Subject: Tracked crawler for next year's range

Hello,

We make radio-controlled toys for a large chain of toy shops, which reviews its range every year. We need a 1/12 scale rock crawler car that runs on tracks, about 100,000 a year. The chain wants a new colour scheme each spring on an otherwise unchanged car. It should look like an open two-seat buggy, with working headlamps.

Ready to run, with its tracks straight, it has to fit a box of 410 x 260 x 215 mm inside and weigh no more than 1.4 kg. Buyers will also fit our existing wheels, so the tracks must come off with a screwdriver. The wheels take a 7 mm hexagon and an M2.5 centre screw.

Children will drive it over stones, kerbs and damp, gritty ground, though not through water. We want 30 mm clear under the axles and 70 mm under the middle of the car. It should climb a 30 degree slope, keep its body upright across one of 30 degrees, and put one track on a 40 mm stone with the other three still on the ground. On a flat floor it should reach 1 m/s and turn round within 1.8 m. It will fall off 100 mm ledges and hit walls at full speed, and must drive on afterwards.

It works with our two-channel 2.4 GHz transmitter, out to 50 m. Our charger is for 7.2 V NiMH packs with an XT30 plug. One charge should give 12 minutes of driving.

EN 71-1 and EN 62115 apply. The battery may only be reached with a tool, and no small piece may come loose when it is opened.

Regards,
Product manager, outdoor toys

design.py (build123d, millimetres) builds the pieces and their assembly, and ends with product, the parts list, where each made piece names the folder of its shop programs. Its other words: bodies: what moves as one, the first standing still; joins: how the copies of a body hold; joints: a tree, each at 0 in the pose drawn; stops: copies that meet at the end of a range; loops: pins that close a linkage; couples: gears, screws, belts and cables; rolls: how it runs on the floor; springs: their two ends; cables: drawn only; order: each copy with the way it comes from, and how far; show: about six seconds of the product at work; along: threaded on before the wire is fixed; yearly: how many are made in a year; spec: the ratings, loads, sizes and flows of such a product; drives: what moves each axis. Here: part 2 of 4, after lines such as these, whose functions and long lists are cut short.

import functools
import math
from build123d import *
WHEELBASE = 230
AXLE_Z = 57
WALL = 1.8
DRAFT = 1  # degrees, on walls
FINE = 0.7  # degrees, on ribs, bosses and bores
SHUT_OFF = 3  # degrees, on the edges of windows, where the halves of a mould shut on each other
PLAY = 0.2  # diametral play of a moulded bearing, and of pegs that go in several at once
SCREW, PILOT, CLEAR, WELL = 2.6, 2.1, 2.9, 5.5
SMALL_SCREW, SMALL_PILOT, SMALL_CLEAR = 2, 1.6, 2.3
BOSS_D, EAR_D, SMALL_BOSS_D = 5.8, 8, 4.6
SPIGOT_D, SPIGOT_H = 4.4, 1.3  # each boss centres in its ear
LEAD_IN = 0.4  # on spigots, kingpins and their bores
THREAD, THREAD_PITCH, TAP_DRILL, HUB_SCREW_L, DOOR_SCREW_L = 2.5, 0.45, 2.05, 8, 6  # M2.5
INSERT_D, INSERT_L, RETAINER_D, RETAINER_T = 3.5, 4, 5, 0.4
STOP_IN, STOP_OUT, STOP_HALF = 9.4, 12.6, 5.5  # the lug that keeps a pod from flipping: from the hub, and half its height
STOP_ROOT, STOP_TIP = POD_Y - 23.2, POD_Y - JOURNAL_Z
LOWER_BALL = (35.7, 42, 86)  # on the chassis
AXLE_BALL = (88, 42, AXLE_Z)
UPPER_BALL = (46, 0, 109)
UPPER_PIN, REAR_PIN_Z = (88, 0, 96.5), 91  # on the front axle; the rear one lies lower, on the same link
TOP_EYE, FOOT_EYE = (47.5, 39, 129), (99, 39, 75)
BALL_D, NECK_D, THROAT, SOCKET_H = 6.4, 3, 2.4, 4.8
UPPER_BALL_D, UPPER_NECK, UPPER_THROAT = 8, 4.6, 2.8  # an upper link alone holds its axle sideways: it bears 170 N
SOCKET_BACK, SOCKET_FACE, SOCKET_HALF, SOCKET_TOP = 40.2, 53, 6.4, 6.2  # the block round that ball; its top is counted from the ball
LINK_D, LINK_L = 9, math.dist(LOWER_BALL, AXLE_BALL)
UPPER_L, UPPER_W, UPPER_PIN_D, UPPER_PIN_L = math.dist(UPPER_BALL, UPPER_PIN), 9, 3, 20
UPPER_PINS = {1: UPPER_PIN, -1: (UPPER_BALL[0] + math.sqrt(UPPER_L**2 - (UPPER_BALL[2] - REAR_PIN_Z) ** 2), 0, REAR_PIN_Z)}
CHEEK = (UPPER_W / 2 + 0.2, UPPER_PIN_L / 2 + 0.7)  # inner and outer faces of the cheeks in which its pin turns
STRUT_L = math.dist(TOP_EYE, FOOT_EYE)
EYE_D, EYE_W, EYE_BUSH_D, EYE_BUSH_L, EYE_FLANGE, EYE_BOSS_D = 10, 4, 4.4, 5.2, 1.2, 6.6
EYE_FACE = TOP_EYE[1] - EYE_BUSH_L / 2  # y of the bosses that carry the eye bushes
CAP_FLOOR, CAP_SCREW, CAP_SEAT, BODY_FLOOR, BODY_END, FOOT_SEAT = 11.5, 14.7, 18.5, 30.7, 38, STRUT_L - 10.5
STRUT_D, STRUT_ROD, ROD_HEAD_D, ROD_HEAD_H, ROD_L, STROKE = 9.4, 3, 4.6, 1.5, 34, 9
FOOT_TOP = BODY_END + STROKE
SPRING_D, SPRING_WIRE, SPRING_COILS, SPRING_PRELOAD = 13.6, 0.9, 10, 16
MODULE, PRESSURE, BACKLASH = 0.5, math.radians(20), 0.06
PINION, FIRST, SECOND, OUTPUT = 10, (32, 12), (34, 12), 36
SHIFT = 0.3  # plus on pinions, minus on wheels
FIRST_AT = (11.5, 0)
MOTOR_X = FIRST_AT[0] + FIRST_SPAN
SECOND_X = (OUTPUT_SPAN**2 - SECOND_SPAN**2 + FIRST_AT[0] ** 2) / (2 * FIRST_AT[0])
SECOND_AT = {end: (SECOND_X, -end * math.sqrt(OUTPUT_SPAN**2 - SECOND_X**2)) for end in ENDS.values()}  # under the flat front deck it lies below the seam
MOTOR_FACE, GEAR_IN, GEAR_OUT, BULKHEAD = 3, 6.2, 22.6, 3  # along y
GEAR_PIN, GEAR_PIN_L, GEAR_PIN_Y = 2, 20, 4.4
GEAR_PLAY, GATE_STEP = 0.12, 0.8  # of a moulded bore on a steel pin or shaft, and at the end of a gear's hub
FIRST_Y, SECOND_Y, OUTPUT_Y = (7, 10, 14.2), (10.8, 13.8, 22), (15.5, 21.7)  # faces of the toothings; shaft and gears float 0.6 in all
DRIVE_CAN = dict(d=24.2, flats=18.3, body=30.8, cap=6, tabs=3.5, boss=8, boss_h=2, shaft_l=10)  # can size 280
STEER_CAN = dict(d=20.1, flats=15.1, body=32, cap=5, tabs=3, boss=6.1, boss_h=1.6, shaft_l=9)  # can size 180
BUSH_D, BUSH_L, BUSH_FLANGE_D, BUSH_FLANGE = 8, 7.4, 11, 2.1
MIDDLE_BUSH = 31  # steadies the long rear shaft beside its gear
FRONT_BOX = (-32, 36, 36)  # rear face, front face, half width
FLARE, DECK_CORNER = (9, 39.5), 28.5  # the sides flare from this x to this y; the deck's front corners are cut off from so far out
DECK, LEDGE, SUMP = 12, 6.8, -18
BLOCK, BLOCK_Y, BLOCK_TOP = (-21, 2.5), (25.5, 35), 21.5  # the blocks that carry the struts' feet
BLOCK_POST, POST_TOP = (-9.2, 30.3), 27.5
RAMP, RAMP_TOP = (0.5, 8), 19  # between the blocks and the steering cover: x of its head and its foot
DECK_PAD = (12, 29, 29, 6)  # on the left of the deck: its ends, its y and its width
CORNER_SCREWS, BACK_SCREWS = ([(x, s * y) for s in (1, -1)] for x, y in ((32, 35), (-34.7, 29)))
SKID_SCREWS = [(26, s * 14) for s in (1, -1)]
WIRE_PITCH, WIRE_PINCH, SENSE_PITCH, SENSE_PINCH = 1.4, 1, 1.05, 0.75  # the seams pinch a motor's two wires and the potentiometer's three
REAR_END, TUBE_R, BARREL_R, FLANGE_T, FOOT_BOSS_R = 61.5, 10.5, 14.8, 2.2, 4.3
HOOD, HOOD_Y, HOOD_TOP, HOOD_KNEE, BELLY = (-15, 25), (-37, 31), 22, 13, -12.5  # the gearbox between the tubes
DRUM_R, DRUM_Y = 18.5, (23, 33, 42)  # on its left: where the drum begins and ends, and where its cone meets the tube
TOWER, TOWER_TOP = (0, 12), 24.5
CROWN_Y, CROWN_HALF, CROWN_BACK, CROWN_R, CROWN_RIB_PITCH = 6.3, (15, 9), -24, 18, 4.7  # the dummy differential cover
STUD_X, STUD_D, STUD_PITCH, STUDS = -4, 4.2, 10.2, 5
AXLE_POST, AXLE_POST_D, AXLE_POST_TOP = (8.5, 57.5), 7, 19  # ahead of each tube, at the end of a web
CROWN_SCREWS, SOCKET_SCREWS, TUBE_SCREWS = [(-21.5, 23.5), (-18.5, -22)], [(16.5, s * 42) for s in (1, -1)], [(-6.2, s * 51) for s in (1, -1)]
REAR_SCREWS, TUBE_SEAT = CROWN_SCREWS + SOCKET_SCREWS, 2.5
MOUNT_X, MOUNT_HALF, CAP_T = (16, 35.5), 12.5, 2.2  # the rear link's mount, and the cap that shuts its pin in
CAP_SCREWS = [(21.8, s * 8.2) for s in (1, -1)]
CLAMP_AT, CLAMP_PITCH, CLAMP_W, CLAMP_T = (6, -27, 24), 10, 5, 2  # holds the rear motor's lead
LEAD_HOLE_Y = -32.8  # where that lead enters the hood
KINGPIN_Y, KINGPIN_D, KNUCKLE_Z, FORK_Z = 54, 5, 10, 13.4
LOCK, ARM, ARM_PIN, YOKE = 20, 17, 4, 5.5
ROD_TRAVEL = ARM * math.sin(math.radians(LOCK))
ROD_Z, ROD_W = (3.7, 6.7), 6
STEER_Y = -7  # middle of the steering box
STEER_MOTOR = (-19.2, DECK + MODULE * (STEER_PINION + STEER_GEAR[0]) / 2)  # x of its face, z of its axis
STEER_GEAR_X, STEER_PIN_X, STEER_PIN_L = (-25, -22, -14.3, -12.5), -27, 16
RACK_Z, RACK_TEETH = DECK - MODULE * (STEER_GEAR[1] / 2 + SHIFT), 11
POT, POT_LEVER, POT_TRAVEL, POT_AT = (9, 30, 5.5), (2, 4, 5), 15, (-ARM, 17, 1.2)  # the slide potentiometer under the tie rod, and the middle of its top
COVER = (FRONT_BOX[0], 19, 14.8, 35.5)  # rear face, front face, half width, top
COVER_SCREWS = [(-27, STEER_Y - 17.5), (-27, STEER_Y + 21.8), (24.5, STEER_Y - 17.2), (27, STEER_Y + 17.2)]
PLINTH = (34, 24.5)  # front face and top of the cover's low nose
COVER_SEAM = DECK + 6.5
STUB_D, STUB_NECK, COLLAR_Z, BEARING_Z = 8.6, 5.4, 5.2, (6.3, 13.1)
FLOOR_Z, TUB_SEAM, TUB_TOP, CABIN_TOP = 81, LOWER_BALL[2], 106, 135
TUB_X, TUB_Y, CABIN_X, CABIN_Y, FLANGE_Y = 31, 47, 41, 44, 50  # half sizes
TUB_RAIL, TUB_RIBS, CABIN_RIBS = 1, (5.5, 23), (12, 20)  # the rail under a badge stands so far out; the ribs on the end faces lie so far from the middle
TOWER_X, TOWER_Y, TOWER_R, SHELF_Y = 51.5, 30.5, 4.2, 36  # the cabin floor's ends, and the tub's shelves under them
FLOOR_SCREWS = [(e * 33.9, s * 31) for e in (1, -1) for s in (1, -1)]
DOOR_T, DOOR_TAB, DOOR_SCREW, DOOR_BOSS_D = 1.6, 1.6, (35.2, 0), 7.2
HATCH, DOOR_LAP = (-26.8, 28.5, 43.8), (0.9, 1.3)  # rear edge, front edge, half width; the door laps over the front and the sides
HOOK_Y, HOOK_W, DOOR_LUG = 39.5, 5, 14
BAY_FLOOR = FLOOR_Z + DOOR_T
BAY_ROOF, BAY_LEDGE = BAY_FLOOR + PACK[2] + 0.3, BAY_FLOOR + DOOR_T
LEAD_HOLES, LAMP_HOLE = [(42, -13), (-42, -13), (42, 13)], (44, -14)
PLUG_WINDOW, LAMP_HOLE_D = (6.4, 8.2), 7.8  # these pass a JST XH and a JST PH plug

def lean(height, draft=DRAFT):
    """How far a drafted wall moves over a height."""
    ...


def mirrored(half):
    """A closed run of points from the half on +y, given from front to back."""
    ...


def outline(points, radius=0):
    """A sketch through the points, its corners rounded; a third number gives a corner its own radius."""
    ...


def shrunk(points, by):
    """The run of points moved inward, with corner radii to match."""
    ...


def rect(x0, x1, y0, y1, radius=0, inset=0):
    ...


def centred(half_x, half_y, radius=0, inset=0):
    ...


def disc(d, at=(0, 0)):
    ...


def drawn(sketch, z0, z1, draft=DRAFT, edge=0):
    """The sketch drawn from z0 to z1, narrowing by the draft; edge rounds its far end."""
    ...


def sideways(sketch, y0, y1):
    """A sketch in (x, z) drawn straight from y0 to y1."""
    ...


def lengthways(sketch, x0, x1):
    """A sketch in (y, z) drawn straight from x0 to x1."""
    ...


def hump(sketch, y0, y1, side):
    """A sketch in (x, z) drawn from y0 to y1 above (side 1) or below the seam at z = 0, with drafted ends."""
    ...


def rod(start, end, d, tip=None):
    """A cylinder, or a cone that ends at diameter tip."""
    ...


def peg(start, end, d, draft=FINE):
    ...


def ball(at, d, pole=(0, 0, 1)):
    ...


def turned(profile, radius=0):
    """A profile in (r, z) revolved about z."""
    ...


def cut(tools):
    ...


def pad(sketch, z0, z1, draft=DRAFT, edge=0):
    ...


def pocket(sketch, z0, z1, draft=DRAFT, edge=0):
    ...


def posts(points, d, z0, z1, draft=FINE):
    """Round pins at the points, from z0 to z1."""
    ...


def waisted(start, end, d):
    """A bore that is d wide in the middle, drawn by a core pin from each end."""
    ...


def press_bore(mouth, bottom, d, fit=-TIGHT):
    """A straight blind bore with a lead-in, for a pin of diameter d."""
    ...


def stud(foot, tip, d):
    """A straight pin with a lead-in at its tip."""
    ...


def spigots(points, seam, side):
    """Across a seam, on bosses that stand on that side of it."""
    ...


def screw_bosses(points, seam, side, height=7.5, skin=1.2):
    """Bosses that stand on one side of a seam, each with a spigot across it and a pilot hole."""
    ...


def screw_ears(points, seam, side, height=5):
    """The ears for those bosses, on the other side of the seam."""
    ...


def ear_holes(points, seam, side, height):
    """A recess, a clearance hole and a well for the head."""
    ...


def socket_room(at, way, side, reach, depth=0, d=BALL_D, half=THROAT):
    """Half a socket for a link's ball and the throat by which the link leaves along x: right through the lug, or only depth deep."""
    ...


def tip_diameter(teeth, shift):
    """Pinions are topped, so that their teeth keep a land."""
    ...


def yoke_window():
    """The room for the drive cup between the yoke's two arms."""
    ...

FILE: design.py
def knuckle(up):
    """Origin on the kingpin line, z outward along the stub; up is the sign of y that points to the sky."""
    inside, top, gap, r = BEARING_Z[0], STOP_ROOT - KINGPIN_Y, ROD_Z[1] + 0.4, ARM_PIN / 2
    with BuildPart() as part:
        yoke = rect(-YOKE, YOKE, -KNUCKLE_Z, KNUCKLE_Z, 1)
        lever = sideways(outline([(-ARM - r - 1.2, -3.1, 1.5), (0, -3.1), (0, top - 2), (1 - YOKE, top - 2), (-ARM - r - 1.2, 3.1, 1.5)]), -20, 20)
        add([drawn(yoke, 0, top, FINE), drawn(yoke, 0, -3.2, FINE), *[(lever & drawn(rect(-30, -3, up * gap, up * KNUCKLE_Z), 0, way * top, FINE)).solid() for way in (-1, 1)]])
        cut(yoke_window())
        add([drawn(rect(0, STOP_OUT + 0.1, -STOP_HALF - 0.4, STOP_HALF + 0.4, 1), inside, top, FINE), peg((0, 0, inside), (0, 0, BEARING_Z[1]), 12.6),
             drawn(rect(STOP_IN, STOP_OUT, -STOP_HALF, STOP_HALF, 0.6), top, STOP_TIP - KINGPIN_Y, FINE)])
        cut([drawn(core, BEARING_Z[1], inside + 2.2) for core in (rect(6.5, STOP_IN - 0.1, -4, 4, 0.7), *[rect(-3.6, 3.6, s * 6.4, s * (KNUCKLE_Z - 1.7), 0.7) for s in (1, -1)])])
        add([stud((0, s * 9, 0), (0, s * FORK_Z, 0), KINGPIN_D) for s in (-1, 1)])
        add(Pos(-ARM) * Rot(-90 * up, 0, 0) * turned([(0, gap + 1), (r, gap + 1), (r, ROD_Z[0]), (r - 0.3, ROD_Z[0] - 0.3), (0, ROD_Z[0] - 0.3)]))
        cut(peg((0, 0, inside), (0, 0, BEARING_Z[1]), STUB_D + PLAY))
    return part.part


def make_left_knuckle():
    return knuckle(-1)


def make_right_knuckle():
    return knuckle(1)


ROD_STOP = FRONT_BOX[2] - WALL - lean(ROD_Z[1]) - ROD_TRAVEL


def make_tie_rod():
    """In the axle's frame: a bar with a rack, a socket for the potentiometer's lever, two stops and a slot at each end."""
    x0, x1, pitch = -ARM - ROD_W / 2, -ARM + ROD_W / 2, math.pi * MODULE
    swing, r = ARM * (1 - math.cos(math.radians(LOCK))), (ARM_PIN + PLAY) / 2
    with BuildPart() as bar:
        shapes = [rect(x0, x1, -KINGPIN_Y, KINGPIN_Y), *[rect(x0 - 1.3, x1 + 1.3, s * (ROD_STOP - 3), s * ROD_STOP) for s in (-1, 1)],
                  *[rect(-ARM - r - 1.6, -ARM + swing + r + 1.6, s * (KINGPIN_Y - r - 2), s * (KINGPIN_Y + r + 2), 2.5) for s in (-1, 1)]]
        add([drawn(shape, *ROD_Z, 0) for shape in shapes])
        flank = MODULE * math.tan(PRESSURE)
        half, root = pitch / 4 - BACKLASH / 2, RACK_Z - 1.25 * MODULE
        teeth = [(STEER_Y + pitch * (k - RACK_TEETH // 2) + dy, z) for k in range(RACK_TEETH)
                 for dy, z in ((-half - 1.25 * flank, root), (-half + flank, RACK_Z + MODULE), (half - flank, RACK_Z + MODULE), (half + 1.25 * flank, root))]
        add(lengthways(outline([(teeth[0][0] - 0.2, ROD_Z[1] - 0.1), *teeth, (teeth[-1][0] + 0.2, ROD_Z[1] - 0.1)]), x0 + 0.5, x1 - 0.5))
        pocket(rect(x0 + 1.5, x1 - 1.5, STEER_Y - 7.5, STEER_Y + 7.5, 1), ROD_Z[0], ROD_Z[1])
        slots = [rect(-ARM - r - 0.1, -ARM + swing + r + 0.1, s * KINGPIN_Y - r, s * KINGPIN_Y + r, r - 0.1) for s in (-1, 1)]
        lever = [Pos(*POT_AT[:2]) * centred(POT_LEVER[0] / 2 + 0.15 + flare, POT_LEVER[1] / 2 + 0.05 + flare) for flare in (0, LEAD_IN)]
        cut([drawn(shape, 0, 8, 0) for shape in (*slots, lever[0])] + [drawn(lever[1], ROD_Z[0], ROD_Z[0] + LEAD_IN, 45)])
    return bar.part


# ---------------------------------------------------------------- axle housings, in the axle's frame; they part on z = 0

def on_axle(point, end, side=1):
    """A point of the suspension in the frame of that axle."""
    return end * (point[0] - WHEELBASE / 2), side * point[1], point[2] - AXLE_Z


def fused(solids):
    return solids[0].fuse(*solids[1:]).solid()


def round_top(x, r, side):
    """The half of a circle on one side of the seam."""
    return Face(Wire([Edge.make_three_point_arc((x - r, 0), (x, side * r), (x + r, 0)), Edge.make_line((x + r, 0), (x - r, 0))]))


def ridge(points, y0, y1, inset, side=1):
    """A hump with the side view of points, which begin and end on the seam."""
    sunk = [(points[0][0], -side * 5, 0), *points[1:-1], (points[-1][0], -side * 5, 0)]
    return hump(outline(shrunk(sunk, inset)), y0 + inset, y1 - inset, side)


def flared(x):
    """A point on the left side of the front housing, ahead of the fork."""
    return x, FRONT_BOX[2] + (FLARE[1] - FRONT_BOX[2]) * (x - FLARE[0]) / (FRONT_BOX[1] - FLARE[0])


def cover_flank(side, out=0):
    """The y of the deck's steps on that side of the steering cover."""
    return STEER_Y + side * (COVER[2] + 0.3 + out)


@functools.cache
def front_body(side, inset=0):
    """The outside of a half of the front housing, or what lies so far inside it."""
    x0, x1, half = FRONT_BOX
    sides, edge = [(FLARE[0], half, 10), (x0, half, 3)], 0.4 if inset else 0.8
    plan = outline(shrunk(mirrored([(*flared(x1), EAR_D / 2), *sides]), inset))
    if side < 0:
        r = tip_diameter(SECOND[0], -SHIFT) / 2 + 0.5 + WALL - inset  # a blister under the second gear
        blister = hump(round_top(0, r, -1), SECOND_Y[0] - 3 + inset, SECOND_Y[1] + 3 - inset, -1).translate((SECOND_X, 0, SECOND_AT[1][1]))
        return fused([drawn(plan, 0, SUMP + inset, DRAFT, 0.9 if inset else 1.2), blister])
    deck = outline(shrunk(mirrored([(x1, DECK_CORNER, 3), (*flared(DECK_CORNER), 3), *sides]), inset))
    bodies = [drawn(plan, 0, LEDGE - inset, DRAFT, edge), drawn(deck, 0, DECK - inset, DRAFT, edge)]
    back = [(BLOCK[0] + 0.2, 0, 0), (BLOCK[0] + 0.6, RAMP_TOP, 1)]
    for s in (1, -1):
        bodies += [drawn(rect(*BLOCK, s * BLOCK_Y[0], s * BLOCK_Y[1], 1.2, inset), 0, BLOCK_TOP - inset, DRAFT, 0 if inset else 0.6),
                   drawn(disc(7.6 - 2 * inset, (BLOCK_POST[0], s * BLOCK_POST[1])), DECK, POST_TOP - inset, DRAFT, 0.5),
                   ridge([*back, (RAMP[0], RAMP_TOP, 1), (RAMP[1], DECK - 0.5, 0), (RAMP[1] + 0.2, 0, 0)], *sorted((cover_flank(s), s * (BLOCK_Y[0] + 2.5))), inset),
                   ridge([*back, (RAMP[0] - 0.4, RAMP_TOP, 0), (RAMP[0], 0, 0)], *sorted((cover_flank(s), s * (BLOCK_Y[1] - 2))), inset)]
    start, end, y, width = DECK_PAD
    bodies.append(drawn(rect(start, end, y - width / 2, y + width / 2, width / 2 - 0.1, inset), DECK - 3, DECK + 1.6 - inset, DRAFT, 0.4 if inset else 1.4))
    return fused(bodies)


def deck_ribs():
    """A cheek on each side of the steering cover, and a rib behind each block's post."""
    cheek = [(BLOCK[0] + 1, 0, 0), (BLOCK[0] + 1.5, POST_TOP, 1), (-2, POST_TOP, 1), (1.5, RAMP_TOP + 1.8, 1), (RAMP[1] - 0.5, DECK + 3, 1), (RAMP[1] + 0.6, 0, 0)]
    x, y = BLOCK_POST
    for s in (1, -1):
        add(ridge(cheek, *sorted((cover_flank(s), cover_flank(s, 2.2))), 0))
        pad(outline([(x, s * (y + 1)), (BLOCK[0] + 1.2, s * (y - 1), 0.9), (BLOCK[0] + 1.2, s * (y - 3), 0.9), (x, s * (y - 1))]), BLOCK_TOP - 1, POST_TOP - 0.5, FINE)


def bevelled(solid, points, inset, side=1):
    """What is left of a hump inside an end view, given as points (y, height) from one side over to the other."""
    ends = [(points[0][0], -6), *points, (points[-1][0], -6)]
    return (solid & lengthways(outline(shrunk([(y, side * z) for y, z in ends], inset)), -60, 60)).solid()


def swell(points, inset, side):
    """Half a drum on the axle; points are (radius, y)."""
    first, *middle, last = shrunk([(-5, points[0][1]), *points, (-5, points[-1][1])], inset)
    return (Rot(-90, 0, 0) * turned([(0, first[1]), *middle, (0, last[1])])).split(Plane.XY, Keep.TOP if side > 0 else Keep.BOTTOM).solid()


REAR_PIN = on_axle(UPPER_PINS[-1], -1)
MOUNT_TOP = REAR_PIN[2] + (UPPER_PIN_D + GEAR_PLAY) / 2


def mount_notch(inset=0):
    """The room for the rear upper link's eye."""
    x, _, z = REAR_PIN
    return drawn(rect(x - 4.1, 50, -CHEEK[0] - 0.1, CHEEK[0] + 0.1, 0, -inset * 1.2), z + 5, z - 4 - inset)


def crown_line(side, out=0):
    """The side view of the crown, from its back over the top."""
    return [(CROWN_BACK - out, 0, 0), (CROWN_BACK + 0.2 - out, side * (7 + out / 2), 5), (-14.5 - out / 2, side * (CROWN_R + out), 3)]


def crown(side, inset):
    base, top = CROWN_HALF
    body = ridge([*crown_line(side), (5, side * CROWN_R, 3), (12, side * 8, 0), (12.2, 0, 0)], CROWN_Y - base, CROWN_Y + base, inset, side)
    plan = [(x, CROWN_Y + y) for x, y in mirrored([(20, base + 1), (CROWN_BACK + 9, base + 1), (CROWN_BACK - 2, top - 1.5)])]
    body = (body & drawn(outline(shrunk(plan, inset)), 0, side * 30)).solid()
    return bevelled(body, [(CROWN_Y - base - 1, 7), (CROWN_Y - top + 0.5, CROWN_R + 1), (CROWN_Y + top - 0.5, CROWN_R + 1), (CROWN_Y + base + 1, 7)], inset, side)


@functools.cache
def rear_body(side, inset=0):
    """The outside of a half of the rear housing, or what lies so far inside it."""
    left, (back, front), neck = GEAR_OUT + BULKHEAD + 1, HOOD, TUBE_R - 1
    bodies = [hump(round_top(MOTOR_X, r - inset, side), y0 + inset, y1 - inset, side) for r, y0, y1 in ((BARREL_R, -20, left), (BARREL_R - 0.6, -34, -14))]
    bodies += [hump(round_top(0, TUBE_R - inset, side), inset - REAR_END, REAR_END - inset, side), crown(side, inset),
               swell([(neck, DRUM_Y[0] - 5), (DRUM_R, DRUM_Y[0]), (DRUM_R, DRUM_Y[1]), (neck, DRUM_Y[2])], inset, side),
               swell([(neck, HOOD_Y[0] - 5), (-BELLY - 0.3, HOOD_Y[0] - 1), (-BELLY - 0.3, HOOD_Y[0] + 6)], inset, side)]
    if side < 0:
        return fused([*bodies, ridge([(back, 0, 0), (back + 0.3, BELLY, 9), (MOTOR_X, BELLY, 0), (MOTOR_X + 0.3, 0, 0)], HOOD_Y[0], left - 0.3, inset, side)])
    hood = ridge([(back, 0, 0), (back + 0.3, HOOD_KNEE, 1), (back + 7.5, HOOD_TOP, 1), (front - 0.5, HOOD_TOP, 11), (front, 0, 0)], *HOOD_Y, inset)
    tower = ridge([(TOWER[0] - 4.4, 0, 0), (TOWER[0] - 4, HOOD_TOP - 3, 0), (TOWER[0], TOWER_TOP, 2), (TOWER[1], TOWER_TOP, 3), (TOWER[1] + 0.5, 0, 0)], 14, DRUM_Y[1] + 0.5, inset)
    bodies += [bevelled(hood, [(-39, HOOD_KNEE - 3), (-22, HOOD_TOP + 1), (22, HOOD_TOP + 1), (39, HOOD_KNEE - 3)], inset),
               bevelled(tower, [(13, TOWER_TOP - 5), (18.5, TOWER_TOP + 1), (29.5, TOWER_TOP + 1), (35, TOWER_TOP - 5)], inset)]
    (x, _, z), r = on_axle(FOOT_EYE, -1), FOOT_BOSS_R  # the round-topped bosses of the struts' feet
    bodies.append(ridge([(x - r - 0.4, 0, 0), (x - r, z + r, r - 0.1), (x + r, z + r, r - 0.1), (x + r + 0.4, 0, 0)], -BLOCK_Y[1], BLOCK_Y[1], inset))
    x0, x1 = MOUNT_X
    bodies.append(ridge([(x0 - 0.2, 0, 0), (x0 + 0.5, MOUNT_TOP, 1), (x1 - 0.5, MOUNT_TOP, 1), (x1 + 0.2, 0, 0)], -MOUNT_HALF, MOUNT_HALF, inset))  # carries the upper link
    return fused(bodies).cut(mount_notch(inset)).solid()


HOUSINGS = {1: (front_body, FRONT_BOX[2]), -1: (rear_body, REAR_END)}  # the body, and the y of its end faces


def add_inside(end, side, solids):
    """Adds ribs and bosses as far as they lie within the walls of that half."""
    add([solid for each in solids for solid in each.intersect(HOUSINGS[end][0](side, WALL / 2)).solids()])


def bush_places(end):
    face = HOUSINGS[end][1]
    return [face - 3, 3 - face] + [MIDDLE_BUSH] * (end < 0)


def wire_notch(x, y, z, width=2 * WIRE_PITCH, height=WIRE_PINCH):
    """For wires that cross a wall side by side, along x."""
    return lengthways(rect(y - width / 2, y + width / 2, z - height / 2, z + height / 2), x - 2.5, x + 2.5)


def seam_notches(end):
    """What lies in the seam of both halves: bushes, gear pins, the motor's bosses and, in front, the wires."""
    back = MOTOR_FACE - DRIVE_CAN["body"]
    notches = [rod((0, y - 4.5, 0), (0, y + 4.5, 0), BUSH_D + 0.04) for y in bush_places(end)]
    notches += [rod((x, GEAR_PIN_Y - 0.1, z), (x, GEAR_PIN_Y + GEAR_PIN_L + 0.1, z), GEAR_PIN + 0.02) for x, z in (FIRST_AT, SECOND_AT[end])]
    notches += [wire_notch(*SENSE_WIRES, 0, 3 * SENSE_PITCH, SENSE_PINCH), wire_notch(*FRONT_WIRES, 0)] * (end > 0)
    return [*notches, rod((MOTOR_X, back - 3, 0), (MOTOR_X, GEAR_IN, 0), DRIVE_CAN["boss"] + 0.1)]


FRONT_WIRES, SENSE_WIRES = (FRONT_BOX[0] + 0.9, -21), (FRONT_BOX[0] + 0.9, POT_AT[1])


def gear_cradle(end, side, depth):
    """Ribs inside a housing half: two bulkheads for the gear pins, the motor's bed, and the backs of the bush seats."""
    back, root, (x, z) = MOTOR_FACE - DRIVE_CAN["body"], side * depth, SECOND_AT[end]
    grow, holds_second = lean(depth, FINE), side * z > 0

    def rib(x0, x1, y0, y1, tip=0):
        return drawn(rect(x0, x1, y0, y1, 0, -grow), root, tip, FINE)

    post = x - 2.9, x + 2.9
    walls = ((MOTOR_FACE + 0.1 + grow, GEAR_IN - 0.1 - grow / 2, 40), (GEAR_OUT + 0.1 + grow / 2, GEAR_OUT + BULKHEAD, 16))
    ribs = [rib(post[1] + 0.4 if holds_second else post[0], x1, y0, y1) for y0, y1, x1 in walls]
    ribs.append(rib(MOTOR_X - 5.6, MOTOR_X + 5.6, back - 2, back - 0.15))
    ribs.append(rib(MOTOR_X - 6, 40, -15, -13, side * (DRIVE_CAN["flats"] / 2 + 0.1)))
    ribs += [rib(-6.6, 6.6, y + s * 1.3, y + s * 3.1) for y in bush_places(end) for s in (-1, 1) if abs(y + s * 3.1) < HOUSINGS[end][1] - 1]
    if holds_second:
        ribs += [rib(post[0], post[1] + 1, y0, y1, z) for y0, y1, _ in walls]
    add_inside(end, side, ribs)
    if not holds_second:  # two fingers reach across the seam to that gear's pin
        add([drawn(rect(*post, y0, y1), 0, z, FINE) for y0, y1, _ in walls])


def axle_sockets(end, side):
    return [room for s in (1, -1) for room in socket_room(on_axle(AXLE_BALL, end, s), -end, side, 6, 0 if side > 0 else 2)]


def socket_lugs(end, side, inner):
    x, y, _ = on_axle(AXLE_BALL, end)
    add([drawn(rect(x - 4.9, x + 4.9, s * inner, s * (y + 4.9), 3), 0, side * SOCKET_H, DRAFT, 0.8) for s in (1, -1)])


def foot_pilots(end):
    x, _, z = on_axle(FOOT_EYE, end)
    return [peg((x, s * (EYE_FACE + 0.2), z), (x, s * (EYE_FACE - 7), z), PILOT) for s in (1, -1)]


def foot_bosses(end):
    """For the screws of the struts' feet: a rib inside each block, and a round-topped pad outside."""
    x, _, z = on_axle(FOOT_EYE, end)
    add_inside(end, 1, [drawn(rect(x - 4.5, x + (2.6 if end > 0 else 4.5), s * (BLOCK_Y[1] - 1), s * (EYE_FACE - 8)), HOOD_TOP, z - 2.6) for s in (1, -1)])
    r, face = EYE_BOSS_D / 2, EYE_FACE + lean(z - EYE_BUSH_D / 2)
    add([ridge([(x - r - 0.4, 0, 0), (x - r, z + r, r - 0.1), (x + r, z + r, r - 0.1), (x + r + 0.4, 0, 0)], *sorted((s * (BLOCK_Y[1] - 0.8), s * face)), 0) for s in (1, -1)])
    cut(foot_pilots(end))


def fork_line(side, out=0):
    """The arm of a housing half that holds a kingpin."""
    root, knee, tip = side * (FRONT_BOX[2] - 3), side * 46, side * (KINGPIN_Y + 5.2)
    return outline(shrunk([(-9, root), (9, root), (9, knee, 2), (4.4, tip, 4.2), (-4.4, tip, 4.2), (-9, knee, 2)], -out))


def fork_gap(side, up):
    """The room between that arm and the seam, which widens toward the seam."""
    height = KNUCKLE_Z + 0.2
    return drawn(fork_line(side, lean(height + 1, SHUT_OFF)), -up, up * height, SHUT_OFF)


def fork_arms(side):
    inner = side * (KNUCKLE_Z + 0.2)
    for s in (1, -1):
        pad(fork_line(s), inner, side * FORK_Z)
        add(lengthways(outline([(s * (FRONT_BOX[2] - 1), 0), (s * (FRONT_BOX[2] + 0.05), 0), (s * (FRONT_BOX[2] + 0.25), inner), (s * (FRONT_BOX[2] - 1), inner)]), -10, 10) & fork_gap(s, side))
        gusset = lengthways(outline([(s * (FRONT_BOX[2] - 1), side * 1), (s * 45.5, inner), (s * (FRONT_BOX[2] - 1), inner)]), -10, 10)
        add([(gusset & drawn(rect(x * 7, x * 8.9, -50, 50), inner, 0)).solid() for x in (1, -1)])
    cut([press_bore((0, s * KINGPIN_Y, inner), (0, s * KINGPIN_Y, side * FORK_Z), KINGPIN_D, PLAY) for s in (1, -1)])


def rod_gates():
    """Where the tie rod leaves the front housing."""
    return [drawn(rect(-ARM - ROD_W / 2 - 0.55, -ARM + ROD_W / 2 + 0.55, s * (FRONT_BOX[2] - WALL - 1), s * (FRONT_BOX[2] + 1.8)), 0, ROD_Z[1] + 0.15, SHUT_OFF) for s in (1, -1)]


def pot_room():
    """The potentiometer's body, with play."""
    x, y, top = POT_AT
    return drawn(Pos(x, y) * centred(POT[0] / 2 + 0.2, POT[1] / 2 + 0.2), top + 0.1, top - POT[2])


def pot_cradle():
    """Two ribs across the potentiometer and one at each end, cut out to its body."""
    x, y, _ = POT_AT
    ribs = [rect(x - POT[0] / 2 - 1.8, x + POT[0] / 2 + 1.8, y + s * 8 - 0.8, y + s * 8 + 0.8) for s in (1, -1)]
    ribs += [rect(x - 0.8, x + 0.8, *span) for span in ((y - POT[1] / 2 - 3, y - POT[1] / 2 + 0.6), (y - 8, FRONT_BOX[2] - 1))]
    add([drawn(rib, SUMP + 1, -0.5, FINE) for rib in ribs])
    cut(pot_room())


def pot_fork():
    """A rib that straddles the tie rod and holds the potentiometer down."""
    x, y, top = POT_AT
    rib = drawn(rect(x - POT[0] / 2 - 1.2, x + POT[0] / 2 + 1.2, y - 3.9, y - 2.1), RAMP_TOP, top + 0.1, FINE) & front_body(1, WALL / 2)
    add(rib.solid() - drawn(rect(x - ROD_W / 2 - 0.3, x + ROD_W / 2 + 0.3, y - 6, y), top, ROD_Z[1] + 0.15))

def steering_pin_notch():
    return rod((STEER_PIN_X - 0.1, STEER_Y, DECK), (STEER_PIN_X + STEER_PIN_L + 0.1, STEER_Y, DECK), GEAR_PIN + 0.02)


STEER_POSTS = [(STEER_PIN_X - 1, STEER_GEAR_X[0] - 0.35), (STEER_GEAR_X[3] + 0.2, STEER_PIN_X + STEER_PIN_L + 1.2)]


def make_front_housing_bottom():
    """The sump: it beds the motor, the gear pins, the bushes, the tie rod and the potentiometer."""
    with BuildPart() as half:
        add(front_body(-1))
        socket_lugs(1, -1, FRONT_BOX[2] - 1)
        fork_arms(-1)
        screw_ears(BACK_SCREWS, 0, -1)
        cut(front_body(-1, WALL))
        add_inside(1, -1, posts(CORNER_SCREWS, EAR_D, SUMP, 0))
        ear_holes(CORNER_SCREWS, 0, -1, -SUMP)
        gear_cradle(1, -1, -SUMP)
        pot_cradle()
        add([drawn(rect(-ARM - ROD_W / 2, -ARM + ROD_W / 2, s * (FRONT_BOX[2] - WALL), s * FRONT_BOX[2]), 0, ROD_Z[0] - 0.15) for s in (1, -1)])
        pad(rect(-ARM - ROD_W / 2 - 0.3, -ARM + ROD_W / 2 + 0.3, STEER_Y - 1, STEER_Y + 1), SUMP + 1, ROD_Z[0] - 0.08, FINE)  # holds the rack up to its pinion
        add([drawn(rect(x0 - 0.35, x1 + 0.35, STEER_Y - 3.5, STEER_Y + 3.5), SUMP + 1, DECK, FINE) for x0, x1 in STEER_POSTS])
        add(posts(SKID_SCREWS, BOSS_D, SUMP + 1, -DRIVE_CAN["flats"] / 2 - 0.2))
        cut(seam_notches(1) + axle_sockets(1, -1) + [steering_pin_notch()] + skid_pilots())
    return half.part


def skid_pilots():
    return posts(SKID_SCREWS, PILOT, SUMP, SUMP + 7.2)


def steering_rooms():
    """Under the saddle on the front deck: room for the posts and the small gear, and a slot for the large one."""
    return [drawn(rect(STEER_POSTS[0][0] - 0.25, STEER_POSTS[1][1] + 0.25, STEER_Y - 3.7, STEER_Y + 3.7), DECK - 3, DECK),
            drawn(rect(STEER_GEAR_X[0] - 0.45, STEER_GEAR_X[3] + 0.35, STEER_Y - 3.7, STEER_Y + 3.7), DECK - 3, DECK + 4.3),
            drawn(rect(STEER_GEAR_X[0] - 1, STEER_GEAR_X[1] + 1, STEER_Y - 13, STEER_Y + 13), DECK - 3, DECK + 7, SHUT_OFF), steering_pin_notch()]


def steering_motor_ribs(root):
    """One half of the two ribs that hold the steering motor by its bosses."""
    (face, z), back = STEER_MOTOR, STEER_MOTOR[0] + STEER_CAN["body"]
    grow = lean(root - z, FINE)
    ribs = [drawn(rect(x0, x1, STEER_Y - 5, STEER_Y + 5, 0, -grow), root, z, FINE) for x0, x1 in ((face - 1.8, face - 0.2), (back + 0.2, back + 1.8))]
    return [rib - rod((face - 3, STEER_Y, z), (back + 3, STEER_Y, z), STEER_CAN["boss"] + 0.1) for rib in ribs]


def make_front_housing_top():
    """The deck: it carries the struts' feet and the steering motor."""
    with BuildPart() as half:
        add(front_body(1))
        socket_lugs(1, 1, FRONT_BOX[2] - 1)
        fork_arms(1)
        deck_ribs()
        add([drawn(rect(x, FRONT_BOX[0] + 1, y - 2.7, y + 2.7), 0, DECK - 1, FINE) for x, y in BACK_SCREWS])  # webs from the wall to the bosses
        screw_bosses(BACK_SCREWS, 0, 1, DECK - 0.5, 0)
        cut(front_body(1, WALL))
        add_inside(1, 1, posts(CORNER_SCREWS, BOSS_D + 0.3, DECK, 0))
        add(spigots(CORNER_SCREWS, 0, 1))
        cut(posts(CORNER_SCREWS, PILOT, -SPIGOT_H, LEDGE - 1.2))
        gear_cradle(1, 1, BLOCK_TOP)
        foot_bosses(1)
        pot_fork()
        pad(rect(STEER_PIN_X - 2.7, STEER_PIN_X + STEER_PIN_L + 2.8, STEER_Y - 5.4, STEER_Y + 5.4, 1), DECK - 1, STEER_MOTOR[1] - STEER_CAN["flats"] / 2 - 0.1)
        add(steering_motor_ribs(DECK - 1))
        add(posts(COVER_SCREWS, BOSS_D - 0.3, DECK - 1, COVER_SEAM) + spigots(COVER_SCREWS, COVER_SEAM, -1))
        cut(posts(COVER_SCREWS, PILOT, COVER_SEAM + SPIGOT_H, DECK - 0.5))
        cut(seam_notches(1) + axle_sockets(1, 1) + rod_gates())
        cut(steering_rooms())
    return half.part


def shroud_bores(side):
    return [hump(round_top(0, TUBE_R - WALL - 0.2, side), *sorted((s * REAR_END, s * (STOP_ROOT + 0.3))), side) for s in (1, -1)]


def rear_flange(side):
    """The rim at the seam: it carries the screws, the links' sockets and, on a shroud at each end, the lugs that stop the pods."""
    x, y, _ = on_axle(AXLE_BALL, -1)
    ahead = [(x, y + 4.5), (17, y + 4.5, 2), (STOP_OUT + 0.8, 52, 2), (STOP_OUT + 0.8, REAR_END - 0.3, 1), (0, REAR_END - 0.3), (0, 50)]
    behind = [(-19.5, 35.5, 3), (-20, 27, 1), (CROWN_BACK - 4, 17, 3), (CROWN_BACK - 4, -7, 3), (HOOD[0] - 2.5, -15, 1), (HOOD[0] - 2.5, -37, 3)]
    pad(outline([*ahead, *behind, *[(u, -v, *r) for u, v, *r in reversed(ahead)]]), 0, side * FLANGE_T)
    socket_lugs(-1, side, y - 4.9)
    for s in (1, -1):
        add([hump(round_top(0, TUBE_R - 0.2, side), *sorted((s * (REAR_END - 1), s * STOP_ROOT)), side),
             drawn(rect(6, STOP_OUT + 0.1, s * (REAR_END - 5), s * (STOP_ROOT - 0.1)), 0, side * (STOP_HALF + 0.4)),
             drawn(rect(STOP_IN, STOP_OUT, s * (STOP_ROOT - 1), s * STOP_TIP), 0, side * (STOP_HALF - 0.03), FINE, 0.4)])
    cut(shroud_bores(side))


def crown_ribs(side):
    """Three ribs down the back of the crown."""
    line = [*crown_line(side, 0.8)[:2], (-17.2, side * (CROWN_R - 1.9), 0), (-14, side * (CROWN_R - 2.2), 0), (-13.7, 0, 0)]
    add([ridge(line, CROWN_Y + k * CROWN_RIB_PITCH - 1.4, CROWN_Y + k * CROWN_RIB_PITCH + 1.4, 0, side) for k in (-1, 0, 1)])


def crown_bosses(d, z):
    """The two screw bosses beside the crown, each tied to the hood."""
    add(posts(CROWN_SCREWS, d, 0, z) + [drawn(rect(x, HOOD[0] + 5, y - 0.4 * d, y + 0.4 * d), 0, z, FINE) for x, y in CROWN_SCREWS])


def tube_wells():
    return posts(TUBE_SCREWS, 4.4, -TUBE_R, -TUBE_SEAT)


def make_rear_housing_bottom():
    with BuildPart() as half:
        add(rear_body(-1))
        rear_flange(-1)
        crown_ribs(-1)
        screw_ears(SOCKET_SCREWS, 0, -1)
        add(posts(CROWN_SCREWS, EAR_D + 3, 0, -FLANGE_T - 0.8))
        crown_bosses(EAR_D + 0.8, -TUBE_R)
        cut(rear_body(-1, WALL))
        add_inside(-1, -1, posts(TUBE_SCREWS, 6.8, -TUBE_R, 0))
        ear_holes(CROWN_SCREWS, 0, -1, TUBE_R)
        cut(tube_wells() + posts(TUBE_SCREWS, SMALL_CLEAR, 0, -TUBE_SEAT, 0))
        gear_cradle(-1, -1, CROWN_R)
        cut(seam_notches(-1) + axle_sockets(-1, -1))
    return half.part


def link_pin_hole():
    """In the steering cover, open to the left so that the pin can be pressed in"""
    x, _, z = on_axle(UPPER_PIN, 1)
    return rod((x, -UPPER_PIN_L / 2 - 0.2, z), (x, CHEEK[1] + 1, z), UPPER_PIN_D + GEAR_PLAY)


def link_pin_slot():
    """In the rear mount, open upward."""
    (x, _, z), d = REAR_PIN, UPPER_PIN_D + GEAR_PLAY
    half = UPPER_PIN_L / 2 + 0.2
    return [rod((x, -half, z), (x, half, z), d), drawn(rect(x - d / 2, x + d / 2, -half, half), z, MOUNT_TOP + 1, 0)]


CLAMP_SCREWS = [(CLAMP_AT[0] + s * CLAMP_PITCH / 2, CLAMP_AT[1]) for s in (1, -1)]


def axle_posts():
    """Ahead of each tube a web runs from the hood to a cored post."""
    x, y = AXLE_POST
    ends = [(x, s * y) for s in (1, -1)]
    add([drawn(disc(AXLE_POST_D + 0.4, end), 0, AXLE_POST_TOP, FINE, 0.4) for end in ends])
    add([drawn(rect(x - 1.1, x + 1.1, s * DRUM_Y[1], s * y), 0, AXLE_POST_TOP - 4, FINE) for s in (1, -1)])
    cut(posts(ends, 2.8, AXLE_POST_TOP, TUBE_R - 2))


def make_rear_housing_top():
    (x, y, z), pin = CLAMP_AT, REAR_PIN
    with BuildPart() as half:
        add(rear_body(1))
        rear_flange(1)
        crown_ribs(1)
        axle_posts()
        add(posts(CLAMP_SCREWS, SMALL_BOSS_D + 0.4, HOOD_KNEE, z))
        pad(rect(CLAMP_SCREWS[0][0], CLAMP_SCREWS[1][0], y - 1, y + 1), HOOD_KNEE, z, FINE)
        add([drawn(disc(STUD_D, (STUD_X, STUD_PITCH * (k - STUDS // 2))), HOOD_TOP - 1, HOOD_TOP + 1.5, DRAFT, 0.5) for k in range(STUDS)])
        add([ridge([(MOUNT_X[1] - 3, 0, 0), (MOUNT_X[1] - 2.5, HOOD_TOP + 3, 0), (MOTOR_X + BARREL_R - 0.5, HOOD_TOP - 2, 3), (MOTOR_X + BARREL_R - 0.1, 0, 0)], s * 7.5 - 1.2, s * 7.5 + 1.2, 0) for s in (1, -1)])
        crown_bosses(EAR_D - 0.5, LEDGE)
        screw_bosses(SOCKET_SCREWS, 0, 1)
        cut(rear_body(1, WALL))
        screw_bosses(CROWN_SCREWS, 0, 1, LEDGE - 0.1)
        add_inside(-1, 1, posts(TUBE_SCREWS, SMALL_BOSS_D + 1.2, TUBE_R, 0))
        cut(posts(TUBE_SCREWS, SMALL_PILOT, 0, 6))
        gear_cradle(-1, 1, MOUNT_TOP)
        foot_bosses(-1)
        add([drawn(rect(pin[0] - 4.2, MOUNT_X[1] - 1.5, s * (CHEEK[0] + 1), s * (MOUNT_HALF - 1.2)), MOUNT_TOP - 1, pin[2] - 3.2) for s in (1, -1)])  # under the link's pin
        add(posts(CAP_SCREWS, BOSS_D, MOUNT_TOP - 1, MOUNT_TOP - 7.5))
        cut(posts(CAP_SCREWS, PILOT, MOUNT_TOP, MOUNT_TOP - 6.4) + posts(CLAMP_SCREWS, SMALL_PILOT, z, z - 4.6))
        pocket(rect(x - WIRE_PITCH, x + WIRE_PITCH, y - 2, y + 2), z, z - WIRE_PINCH, 0)
        pocket(Pos(x, LEAD_HOLE_Y) * centred(WIRE_PITCH + 0.5, 1.6, 1), HOOD_TOP, HOOD_KNEE - 3)
        cut(seam_notches(-1) + axle_sockets(-1, 1) + link_pin_slot())
    return half.part


def make_link_cap():
    """On the rear mount, round the link's eye; it shuts the link's pin in."""
    x, half = REAR_PIN[0], MOUNT_HALF - 0.7
    with BuildPart() as cap:
        pad(outline(mirrored([(x - 4.2, CHEEK[0] + 0.1, 0.8), (MOUNT_X[1] - 1.5, CHEEK[0] + 0.1, 0.8), (MOUNT_X[1] - 1.5, half, 2), (MOUNT_X[0] + 1.5, half, 3)])), 0, CAP_T, DRAFT, 0.5)
        cut(posts(CAP_SCREWS, CLEAR, 0, CAP_T, 0))
    return cap.part


def make_lead_clamp():
    with BuildPart() as clamp:
        pad(centred((CLAMP_PITCH + CLAMP_W) / 2, CLAMP_W / 2, 2.4), 0, CLAMP_T)
        cut(posts([(s * CLAMP_PITCH / 2, 0) for s in (1, -1)], SMALL_CLEAR, 0, CLAMP_T, 0))
    return clamp.part


DOME, PIP = (4.9, STEER_Y), (-11.5, STEER_Y)
COVER_WIRES = (COVER[0] + 0.9, STEER_Y - 8, DECK + WIRE_PINCH / 2)  # the steering motor's wires leave by a notch in the cover's seam


@functools.cache
def cover_body(inset=0):
    x0, x1, half, top = COVER
    box = drawn(rect(x0, x1, STEER_Y - half, STEER_Y + half, 2.5, inset), DECK, top - inset, DRAFT, 0.4 if inset else 0.9)
    step = outline(shrunk([(x0 - 1, top - 6, 0), (x0 - 1, top + 7.8, 0), (-20, top + 7.8, 2.5), (-11.9, top - 6, 0)], inset))
    raised = (sideways(step, -40, 40) & drawn(rect(x0, x1, STEER_Y - half, STEER_Y + half, 2.5, inset + 0.05 * (1 - inset)), DECK, 50)).solid()
    crest = [(11 - inset, top + 4.5 - inset)] if inset else [(9.6, top + 6.6, 0.6), (7.6, top + 6.6), (7.2, top + 4.5)]
    dome = Pos(*DOME) * turned([(0, top - 3), (12.6 - inset, top - 3), (12.5 - inset, top + 1.4 - inset / 2), *crest, (0, top + 4.5 - inset)])
    plinth = drawn(rect(0, PLINTH[0], STEER_Y - half + 0.3, STEER_Y + half - 0.3, 4, inset), DECK, PLINTH[1] - inset, DRAFT, 0.4 if inset else 0.9)
    pin = on_axle(UPPER_PIN, 1)[0]
    rib = drawn(rect(x0 + 0.15, pin + 5.2, 0, CHEEK[1] + 0.5, 1.4, inset), DECK, top + 7.7 - inset, DRAFT, 0.4 if inset else 0.6)  # the left cheek of the link's pin
    notch = drawn(rect(x0 - 5, pin + 4.1 + inset * 0.9, -CHEEK[0] - 0.1 - inset, CHEEK[0] + 0.1 + inset), top + 9, top - inset)
    return fused([box, raised, dome, plinth, rib]).cut(notch).solid()


def make_steering_cover():
    top, pin = COVER[3], on_axle(UPPER_PIN, 1)[0]
    with BuildPart() as cover:
        add(cover_body())
        add(posts(COVER_SCREWS, EAR_D + 0.3, DECK, COVER_SEAM + 1))
        screw_ears(COVER_SCREWS, COVER_SEAM, 1)
        cut(posts(COVER_SCREWS, BOSS_D, DECK, COVER_SEAM))
        cut(cover_body(WALL))
        add([rib.intersect(cover_body(WALL / 2)).solid() for rib in steering_motor_ribs(top + 7)])
        cheeks = [drawn(rect(COVER[0], pin + 5, s * CHEEK[0], s * (CHEEK[1] + 0.8)), top + 7, top + 0.4) for s in (1, -1)]
        add([cheek.intersect(cover_body(WALL / 2)).solid() for cheek in cheeks])
        pad(disc(5, PIP), top - 1, top + 1.5, DRAFT, 1)
        pocket(disc(2, PIP), top + 2, top + 0.7)
        cut([Pos(*DOME) * Rot(0, 0, 90 * k) * drawn(rect(9.9, 16, -2.9, 2.9, 2.4), top + 7, top + 2.6, 3) for k in range(4)])
        cut([link_pin_hole(), wire_notch(*COVER_WIRES)])
    return cover.part


SKID_BACK, RIBS, RIB_PITCH, RIB_W = FRONT_BOX[1] + 0.2, 6, 12.6, 6.4


def skid_face(drop=0):
    """In the plate's own frame: x across the car, y up, z forward."""
    half = [(39, SUMP - WALL - drop, 3), (39, 3, 3), (20.5, 25.5, 3), (11.5, 25.5, 1), (7.5, 20.5, 1)]
    return [*half, *[(-x, y, r) for x, y, r in reversed(half)]]


def skid_body(inset=0):
    return (drawn(outline(shrunk(skid_face(), inset)), SKID_BACK - bool(inset), 48, 3) & skid_sweep(-inset)).solid()


def skid_sweep(out):
    """All that lies behind the plate's curved face, moved out so far."""
    low, high = SUMP - WALL - 2, 27
    curve = Edge.make_three_point_arc((low, 40.4 + out), (0, 43 + out), (high, 38.9 + out))
    return lengthways(Face(Wire([curve, *Wire.make_polygon([(high, 38.9 + out), (high, 30), (low, 30), (low, 40.4 + out)], close=False).edges()])), -45, 45)


def tongue_holes():
    return [rod((y, SUMP - 3, x), (y, SUMP + 0.5, x), CLEAR) for x, y in SKID_SCREWS]


def make_skid_plate():
    with BuildPart() as plate:
        add(skid_body())
        proud = (drawn(outline(shrunk(skid_face(1.8), 0.5)), SKID_BACK, 46, 5) & skid_sweep(1)).solid()  # the ribs run from the upper edge round the lower one
        add([(drawn(rect(x - RIB_W / 2, x + RIB_W / 2, -30, 30), SKID_BACK, 46, 5) & proud).solid() for x in (RIB_PITCH * (k + 0.5 - RIBS / 2) for k in range(RIBS))])
        cut(skid_body(WALL))
        pad(rect(-22, 22, SUMP - WALL, SUMP - 0.02), SKID_BACK + 0.01, SKID_SCREWS[0][0] - 5, 0.6)  # the tongue under the housing
        cut(tongue_holes())
    return plate.part


# ---------------------------------------------------------------- links and struts

def make_lower_link():
    """Along x from ball to ball, cored out from below."""
    r, bays = LINK_D / 2, 3
    first, last = 9.3, LINK_L - 9.3
    with BuildPart() as link:
        add(Rot(0, 90, 0) * turned([(0, 0), (NECK_D / 2, 0), (NECK_D / 2, 5.9), (r, 7.7, 0.6), (r, LINK_L - 7.7, 0.6), (NECK_D / 2, LINK_L - 5.9), (NECK_D / 2, LINK_L), (0, LINK_L)]))
        add([ball((x, 0, 0), BALL_D) for x in (0, LINK_L)])
        step = (last - first + 1.4) / bays
        cut([drawn(rect(first + k * step, first + (k + 1) * step - 1.4, -2.7, 2.7, 1.2), -r, 1.8, DRAFT, 0.9) for k in range(bays)])
        cut([half for x in (0, LINK_L) for half in waisted((x, 0, -BALL_D / 2), (x, 0, BALL_D / 2), 1.8)])  # the balls are cored
    return link.part


def upper_eye_bore():
    return rod((UPPER_L, 0, -UPPER_W / 2), (UPPER_L, 0, UPPER_W / 2), UPPER_PIN_D)


def make_upper_link():
    """Along x from its ball to its eye, whose axis is z. It widens toward the eye, and has pockets in both y faces."""
    start, half, height, flange = 12, UPPER_W / 2, 2.7, 2.1

    def width(x):
        return 3.1 + (half - 3.15) * (x - start) / (UPPER_L - start)

    with BuildPart() as link:
        add([ball((0, 0, 0), UPPER_BALL_D, (0, 1, 0)), Rot(0, 90, 0) * turned([(0, 0), (UPPER_NECK / 2, 0), (UPPER_NECK / 2, 3.6), (height - 0.05, 8), (height - 0.05, start), (0, start)])])
        add(Pos(UPPER_L) * turned([(0, -half), (2.3, -half), (3.5, 0.25 - half), (3.5, half - 0.25), (2.3, half), (0, half)]))
        for way in (1, -1):
            add(Rot(90, 0, 0) * drawn(outline(mirrored([(UPPER_L, width(UPPER_L)), (start, width(start)), (start - 2.5, 2)])), 0, way * height))
            bays = [outline(mirrored([(x + 7.6, width(x + 7.6) - flange), (x, width(x) - flange)]), 0.7) for x in (13, 22, 31)]
            cut([Rot(90, 0, 0) * drawn(bay, way * height, way * 0.7) for bay in bays])
        cut(waisted((0, -UPPER_BALL_D / 2, 0), (0, UPPER_BALL_D / 2, 0), 2) + [upper_eye_bore()])
    return link.part


def strut_eye(z, toward):
    """A loose eye whose axis is y: its bore flares to both sides, so that it can tilt on its bush."""
    r, half = EYE_BUSH_D / 2 + 0.08, EYE_W / 2
    place = Pos(0, 0, z) * Rot(90, 0, 0)
    add([place * turned([(0, -half), (3.3, -half), (EYE_D / 2, 0.4 - half, 0.6), (EYE_D / 2, half - 0.4, 0.6), (3.3, half), (0, half)]),
         sideways(rect(-3, 3, z + toward * 2.5, z + toward * 8.6), 0.4 - half, half - 0.4)])
    cut(place * turned([(0, -half), (r + 0.45, -half), (r, 0), (r + 0.45, half), (0, half)]))


def cap_bore():
    return peg((0, 0, CAP_SEAT + 0.3), (0, 0, CAP_FLOOR), STRUT_D + 0.3)


def make_strut_cap():
    """All of a strut's pieces lie along z from its top eye."""
    r = SPRING_D / 2
    with BuildPart() as cap:
        add(turned([(0, 7.6), (3.4, 8), (r, 10.4, 1), (r, CAP_SEAT - 0.15), (STRUT_D / 2, CAP_SEAT + 0.05), (0, CAP_SEAT + 0.05)]))
        strut_eye(0, 1)
        add([peg((0, 0, CAP_SCREW), (0, s * (r + 0.6), CAP_SCREW), 6.4) for s in (1, -1)])
        cut([cap_bore(), rod((0, -r, CAP_SCREW), (0, r + 1, CAP_SCREW), SMALL_CLEAR), rod((0, -r - 1, CAP_SCREW), (0, 0.7 - r, CAP_SCREW), 4.2)])
    return cap.part


def make_strut_body():
    r = STRUT_D / 2
    with BuildPart() as body:
        add(turned([(ROD_HEAD_D / 2 + 0.3, CAP_FLOOR), (r, CAP_FLOOR), (r - 0.3, BODY_END, 0.8), (STRUT_ROD / 2 + 0.08, BODY_END), (STRUT_ROD / 2 + 0.08, BODY_FLOOR), (ROD_HEAD_D / 2 + 0.08, BODY_FLOOR)]))
        cut(rod((0, -r - 1, CAP_SCREW), (0, r + 1, CAP_SCREW), SMALL_PILOT))
    return body.part


ROD_Z0 = BODY_FLOOR  # underside of the rod's head: as the car stands, it lies on the body's floor


def strut_rod_profile():
    r, end = STRUT_ROD / 2, ROD_Z0 + ROD_L
    return [(0, ROD_Z0 - ROD_HEAD_H), (ROD_HEAD_D / 2 - 0.3, ROD_Z0 - ROD_HEAD_H), (ROD_HEAD_D / 2, ROD_Z0 - ROD_HEAD_H + 0.3), (ROD_HEAD_D / 2, ROD_Z0), (r, ROD_Z0), (r, end - 0.4), (r - 0.3, end), (0, end)]


def make_strut_rod():
    with BuildPart() as piston:
        add(turned(strut_rod_profile()))
    return piston.part


def foot_bore():
    return press_bore((0, 0, FOOT_TOP), (0, 0, ROD_Z0 + ROD_L), STRUT_ROD)


def make_strut_foot():
    r = STRUT_D / 2 - 0.3
    with BuildPart() as foot:
        add(turned([(0, FOOT_TOP), (2.2, FOOT_TOP), (r, FOOT_TOP + 0.4, 0.6), (r, FOOT_SEAT - 0.1), (7.5, FOOT_SEAT + 0.15), (7.5, FOOT_SEAT + 2.4, 1.2), (3, FOOT_SEAT + 3), (0, FOOT_SEAT + 3.2)]))
        strut_eye(STRUT_L, -1)
        cut(foot_bore())
    return foot.part


def make_eye_bush():
    """Stands on its boss at z = 0."""
    top = EYE_BUSH_L + EYE_FLANGE
    with BuildPart() as bush:
        add(turned([(0, 0), (EYE_BUSH_D / 2 - 0.03, 0), (EYE_BUSH_D / 2 + 0.03, EYE_BUSH_L), (3.3, EYE_BUSH_L), (3.3, top), (0, top)]))
        cut(waisted((0, 0, 0), (0, 0, top), SCREW + 0.1))
    return bush.part


# ---------------------------------------------------------------- chassis

CORNERS = [(e, s) for e in (1, -1) for s in (1, -1)]


def lower_lugs(side):
    x, y, z = LOWER_BALL
    add([drawn(rect(e * (TUB_X - 2.5), e * (x + 4.9), s * (y - 4.9), s * (y + 4.7), 3), z, z + side * SOCKET_H, DRAFT, 0.8) for e, s in CORNERS])


def lower_sockets(side):
    x, y, z = LOWER_BALL
    return [room for e, s in CORNERS for room in socket_room((e * x, s * y, z), e, side, 6, 1.6 if side > 0 else 0)]


def upper_sockets(side):
    """A ball and a throat at each end: the lower throat is a slot, the upper one an arch."""
    x, y, z = UPPER_BALL
    if side < 0:
        return [room for e in (1, -1) for room in socket_room((e * x, y, z), e, side, 8.5, 5.8, UPPER_BALL_D, UPPER_THROAT)]
    return [room for e in (1, -1) for room in (ball((e * x, y, z), UPPER_BALL_D + PLAY), rod((e * (x + 2), y, z), (e * (x + 9), y, z), 2 * UPPER_THROAT - 0.2, 9.4))]


def socket_blocks(z0, z1, grow=0):
    return [drawn(rect(e * SOCKET_BACK, e * SOCKET_FACE, -SOCKET_HALF, SOCKET_HALF, 0, -grow), z0, z1) for e in (1, -1)]


def floor_recess():
    return drawn(centred(TUB_X, TUB_Y, 2.5, WALL), TUB_SEAM, BAY_LEDGE)


def door_plan(play=0):
    """The door's plate and its lug, or the rebate for them."""
    rear, front, half = HATCH
    return [rect(rear + 0.2, front + DOOR_LAP[0], -half - DOOR_LAP[1], half + DOOR_LAP[1], 1.5, -play), rect(0, DOOR_SCREW[0] + 4.2, -DOOR_LUG / 2, DOOR_LUG / 2, 5, -play)]


def make_chassis_floor():
    """The frame of the battery's hatch; its lugs shut in the lower links' balls."""
    x, y = DOOR_SCREW
    with BuildPart() as floor:
        pad(centred(TUB_X, TUB_Y + TUB_RAIL, 2.5), TUB_SEAM, FLOOR_Z, 3)
        lower_lugs(-1)
        screw_ears(FLOOR_SCREWS, TUB_SEAM, -1)
        pad(rect(TUB_X - 1, x, -2.5, 2.5), TUB_SEAM, BAY_FLOOR)
        add(posts([DOOR_SCREW], DOOR_BOSS_D, TUB_SEAM, BAY_FLOOR) + posts([DOOR_SCREW], DOOR_BOSS_D - 0.2, TUB_SEAM, FLOOR_Z + DOOR_SCREW_L + 2))
        cut([floor_recess(), *lower_sockets(-1), press_bore((x, y, BAY_FLOOR), (x, y, BAY_FLOOR + INSERT_L), INSERT_D), *posts([DOOR_SCREW], CLEAR, BAY_FLOOR, FLOOR_Z + DOOR_SCREW_L + 0.8)])
        cut([drawn(sketch, FLOOR_Z, BAY_FLOOR) for sketch in door_plan(0.2)])
        pocket(rect(*HATCH[:2], -HATCH[2], HATCH[2]), FLOOR_Z, TUB_SEAM, 0)
    return floor.part


def make_battery_door():
    """Two tabs hook over the floor at the rear; one captive screw holds the front."""
    rear, ledge, tip = HATCH[0] + 0.2, BAY_LEDGE + 0.15, HATCH[0] - DOOR_TAB
    with BuildPart() as door:
        add([drawn(sketch, FLOOR_Z, BAY_FLOOR, 0) for sketch in door_plan()])
        hook = outline([(rear + 1.6, BAY_FLOOR), (rear, BAY_FLOOR), (rear, ledge), (tip + 0.6, ledge), (tip, ledge + 0.4), (tip, ledge + 1.3), (rear + 1.5, ledge + 1.3)])
        add([sideways(hook, s * HOOK_Y - HOOK_W / 2, s * HOOK_Y + HOOK_W / 2) for s in (1, -1)])
        cut([drawn(rect(x, x + 1.5, -8, 8, 0.7), FLOOR_Z, FLOOR_Z + 0.4, 0) for x in (12, 16, 20)])  # thumb grip
        cut(posts([DOOR_SCREW], THREAD + 0.3, FLOOR_Z, BAY_FLOOR, 0) + posts([DOOR_SCREW], RETAINER_D + 0.4, BAY_FLOOR, BAY_FLOOR - RETAINER_T - 0.1, 0))
    return door.part


def towered(half_y, radius):
    """The plan of the cabin floor, or of the tub's top."""
    return mirrored([(TOWER_X, TOWER_Y, TOWER_R), (CABIN_X, TOWER_Y, 0), (CABIN_X, half_y, radius), (-CABIN_X, half_y, radius), (-CABIN_X, TOWER_Y, 0), (-TOWER_X, TOWER_Y, TOWER_R)])


def battery_bay():
    return drawn(centred(TUB_X, TUB_Y, 2.5, WALL), TUB_SEAM, BAY_ROOF, FINE, 0.5)


def board_room():
    return drawn(centred(TUB_X, TUB_Y, 2.5, WALL + 0.1), TUB_TOP, BAY_ROOF + WALL, FINE, 0.5)


def tub_boss_cores():
    return posts(FLOOR_SCREWS, 2.9, TUB_TOP, TUB_SEAM + 7.6)


def lead_ways():
    """Two keyholes in the front shelf and one in the rear: the plugs pass the window, and the tie round the leads stops on the slot."""
    ways = []
    for x, y in LEAD_HOLES:
        e, near = math.copysign(1, x), TUB_X + 1
        ways += [rect(e * near, e * (near + PLUG_WINDOW[0]), y - PLUG_WINDOW[1] / 2, y + PLUG_WINDOW[1] / 2, 0.8), rect(e * (near + 2), x + e * 1.7, y - 1.7, y + 1.7, 1.4)]
    return [drawn(way, TUB_TOP - WALL, TUB_TOP, 0) for way in ways]
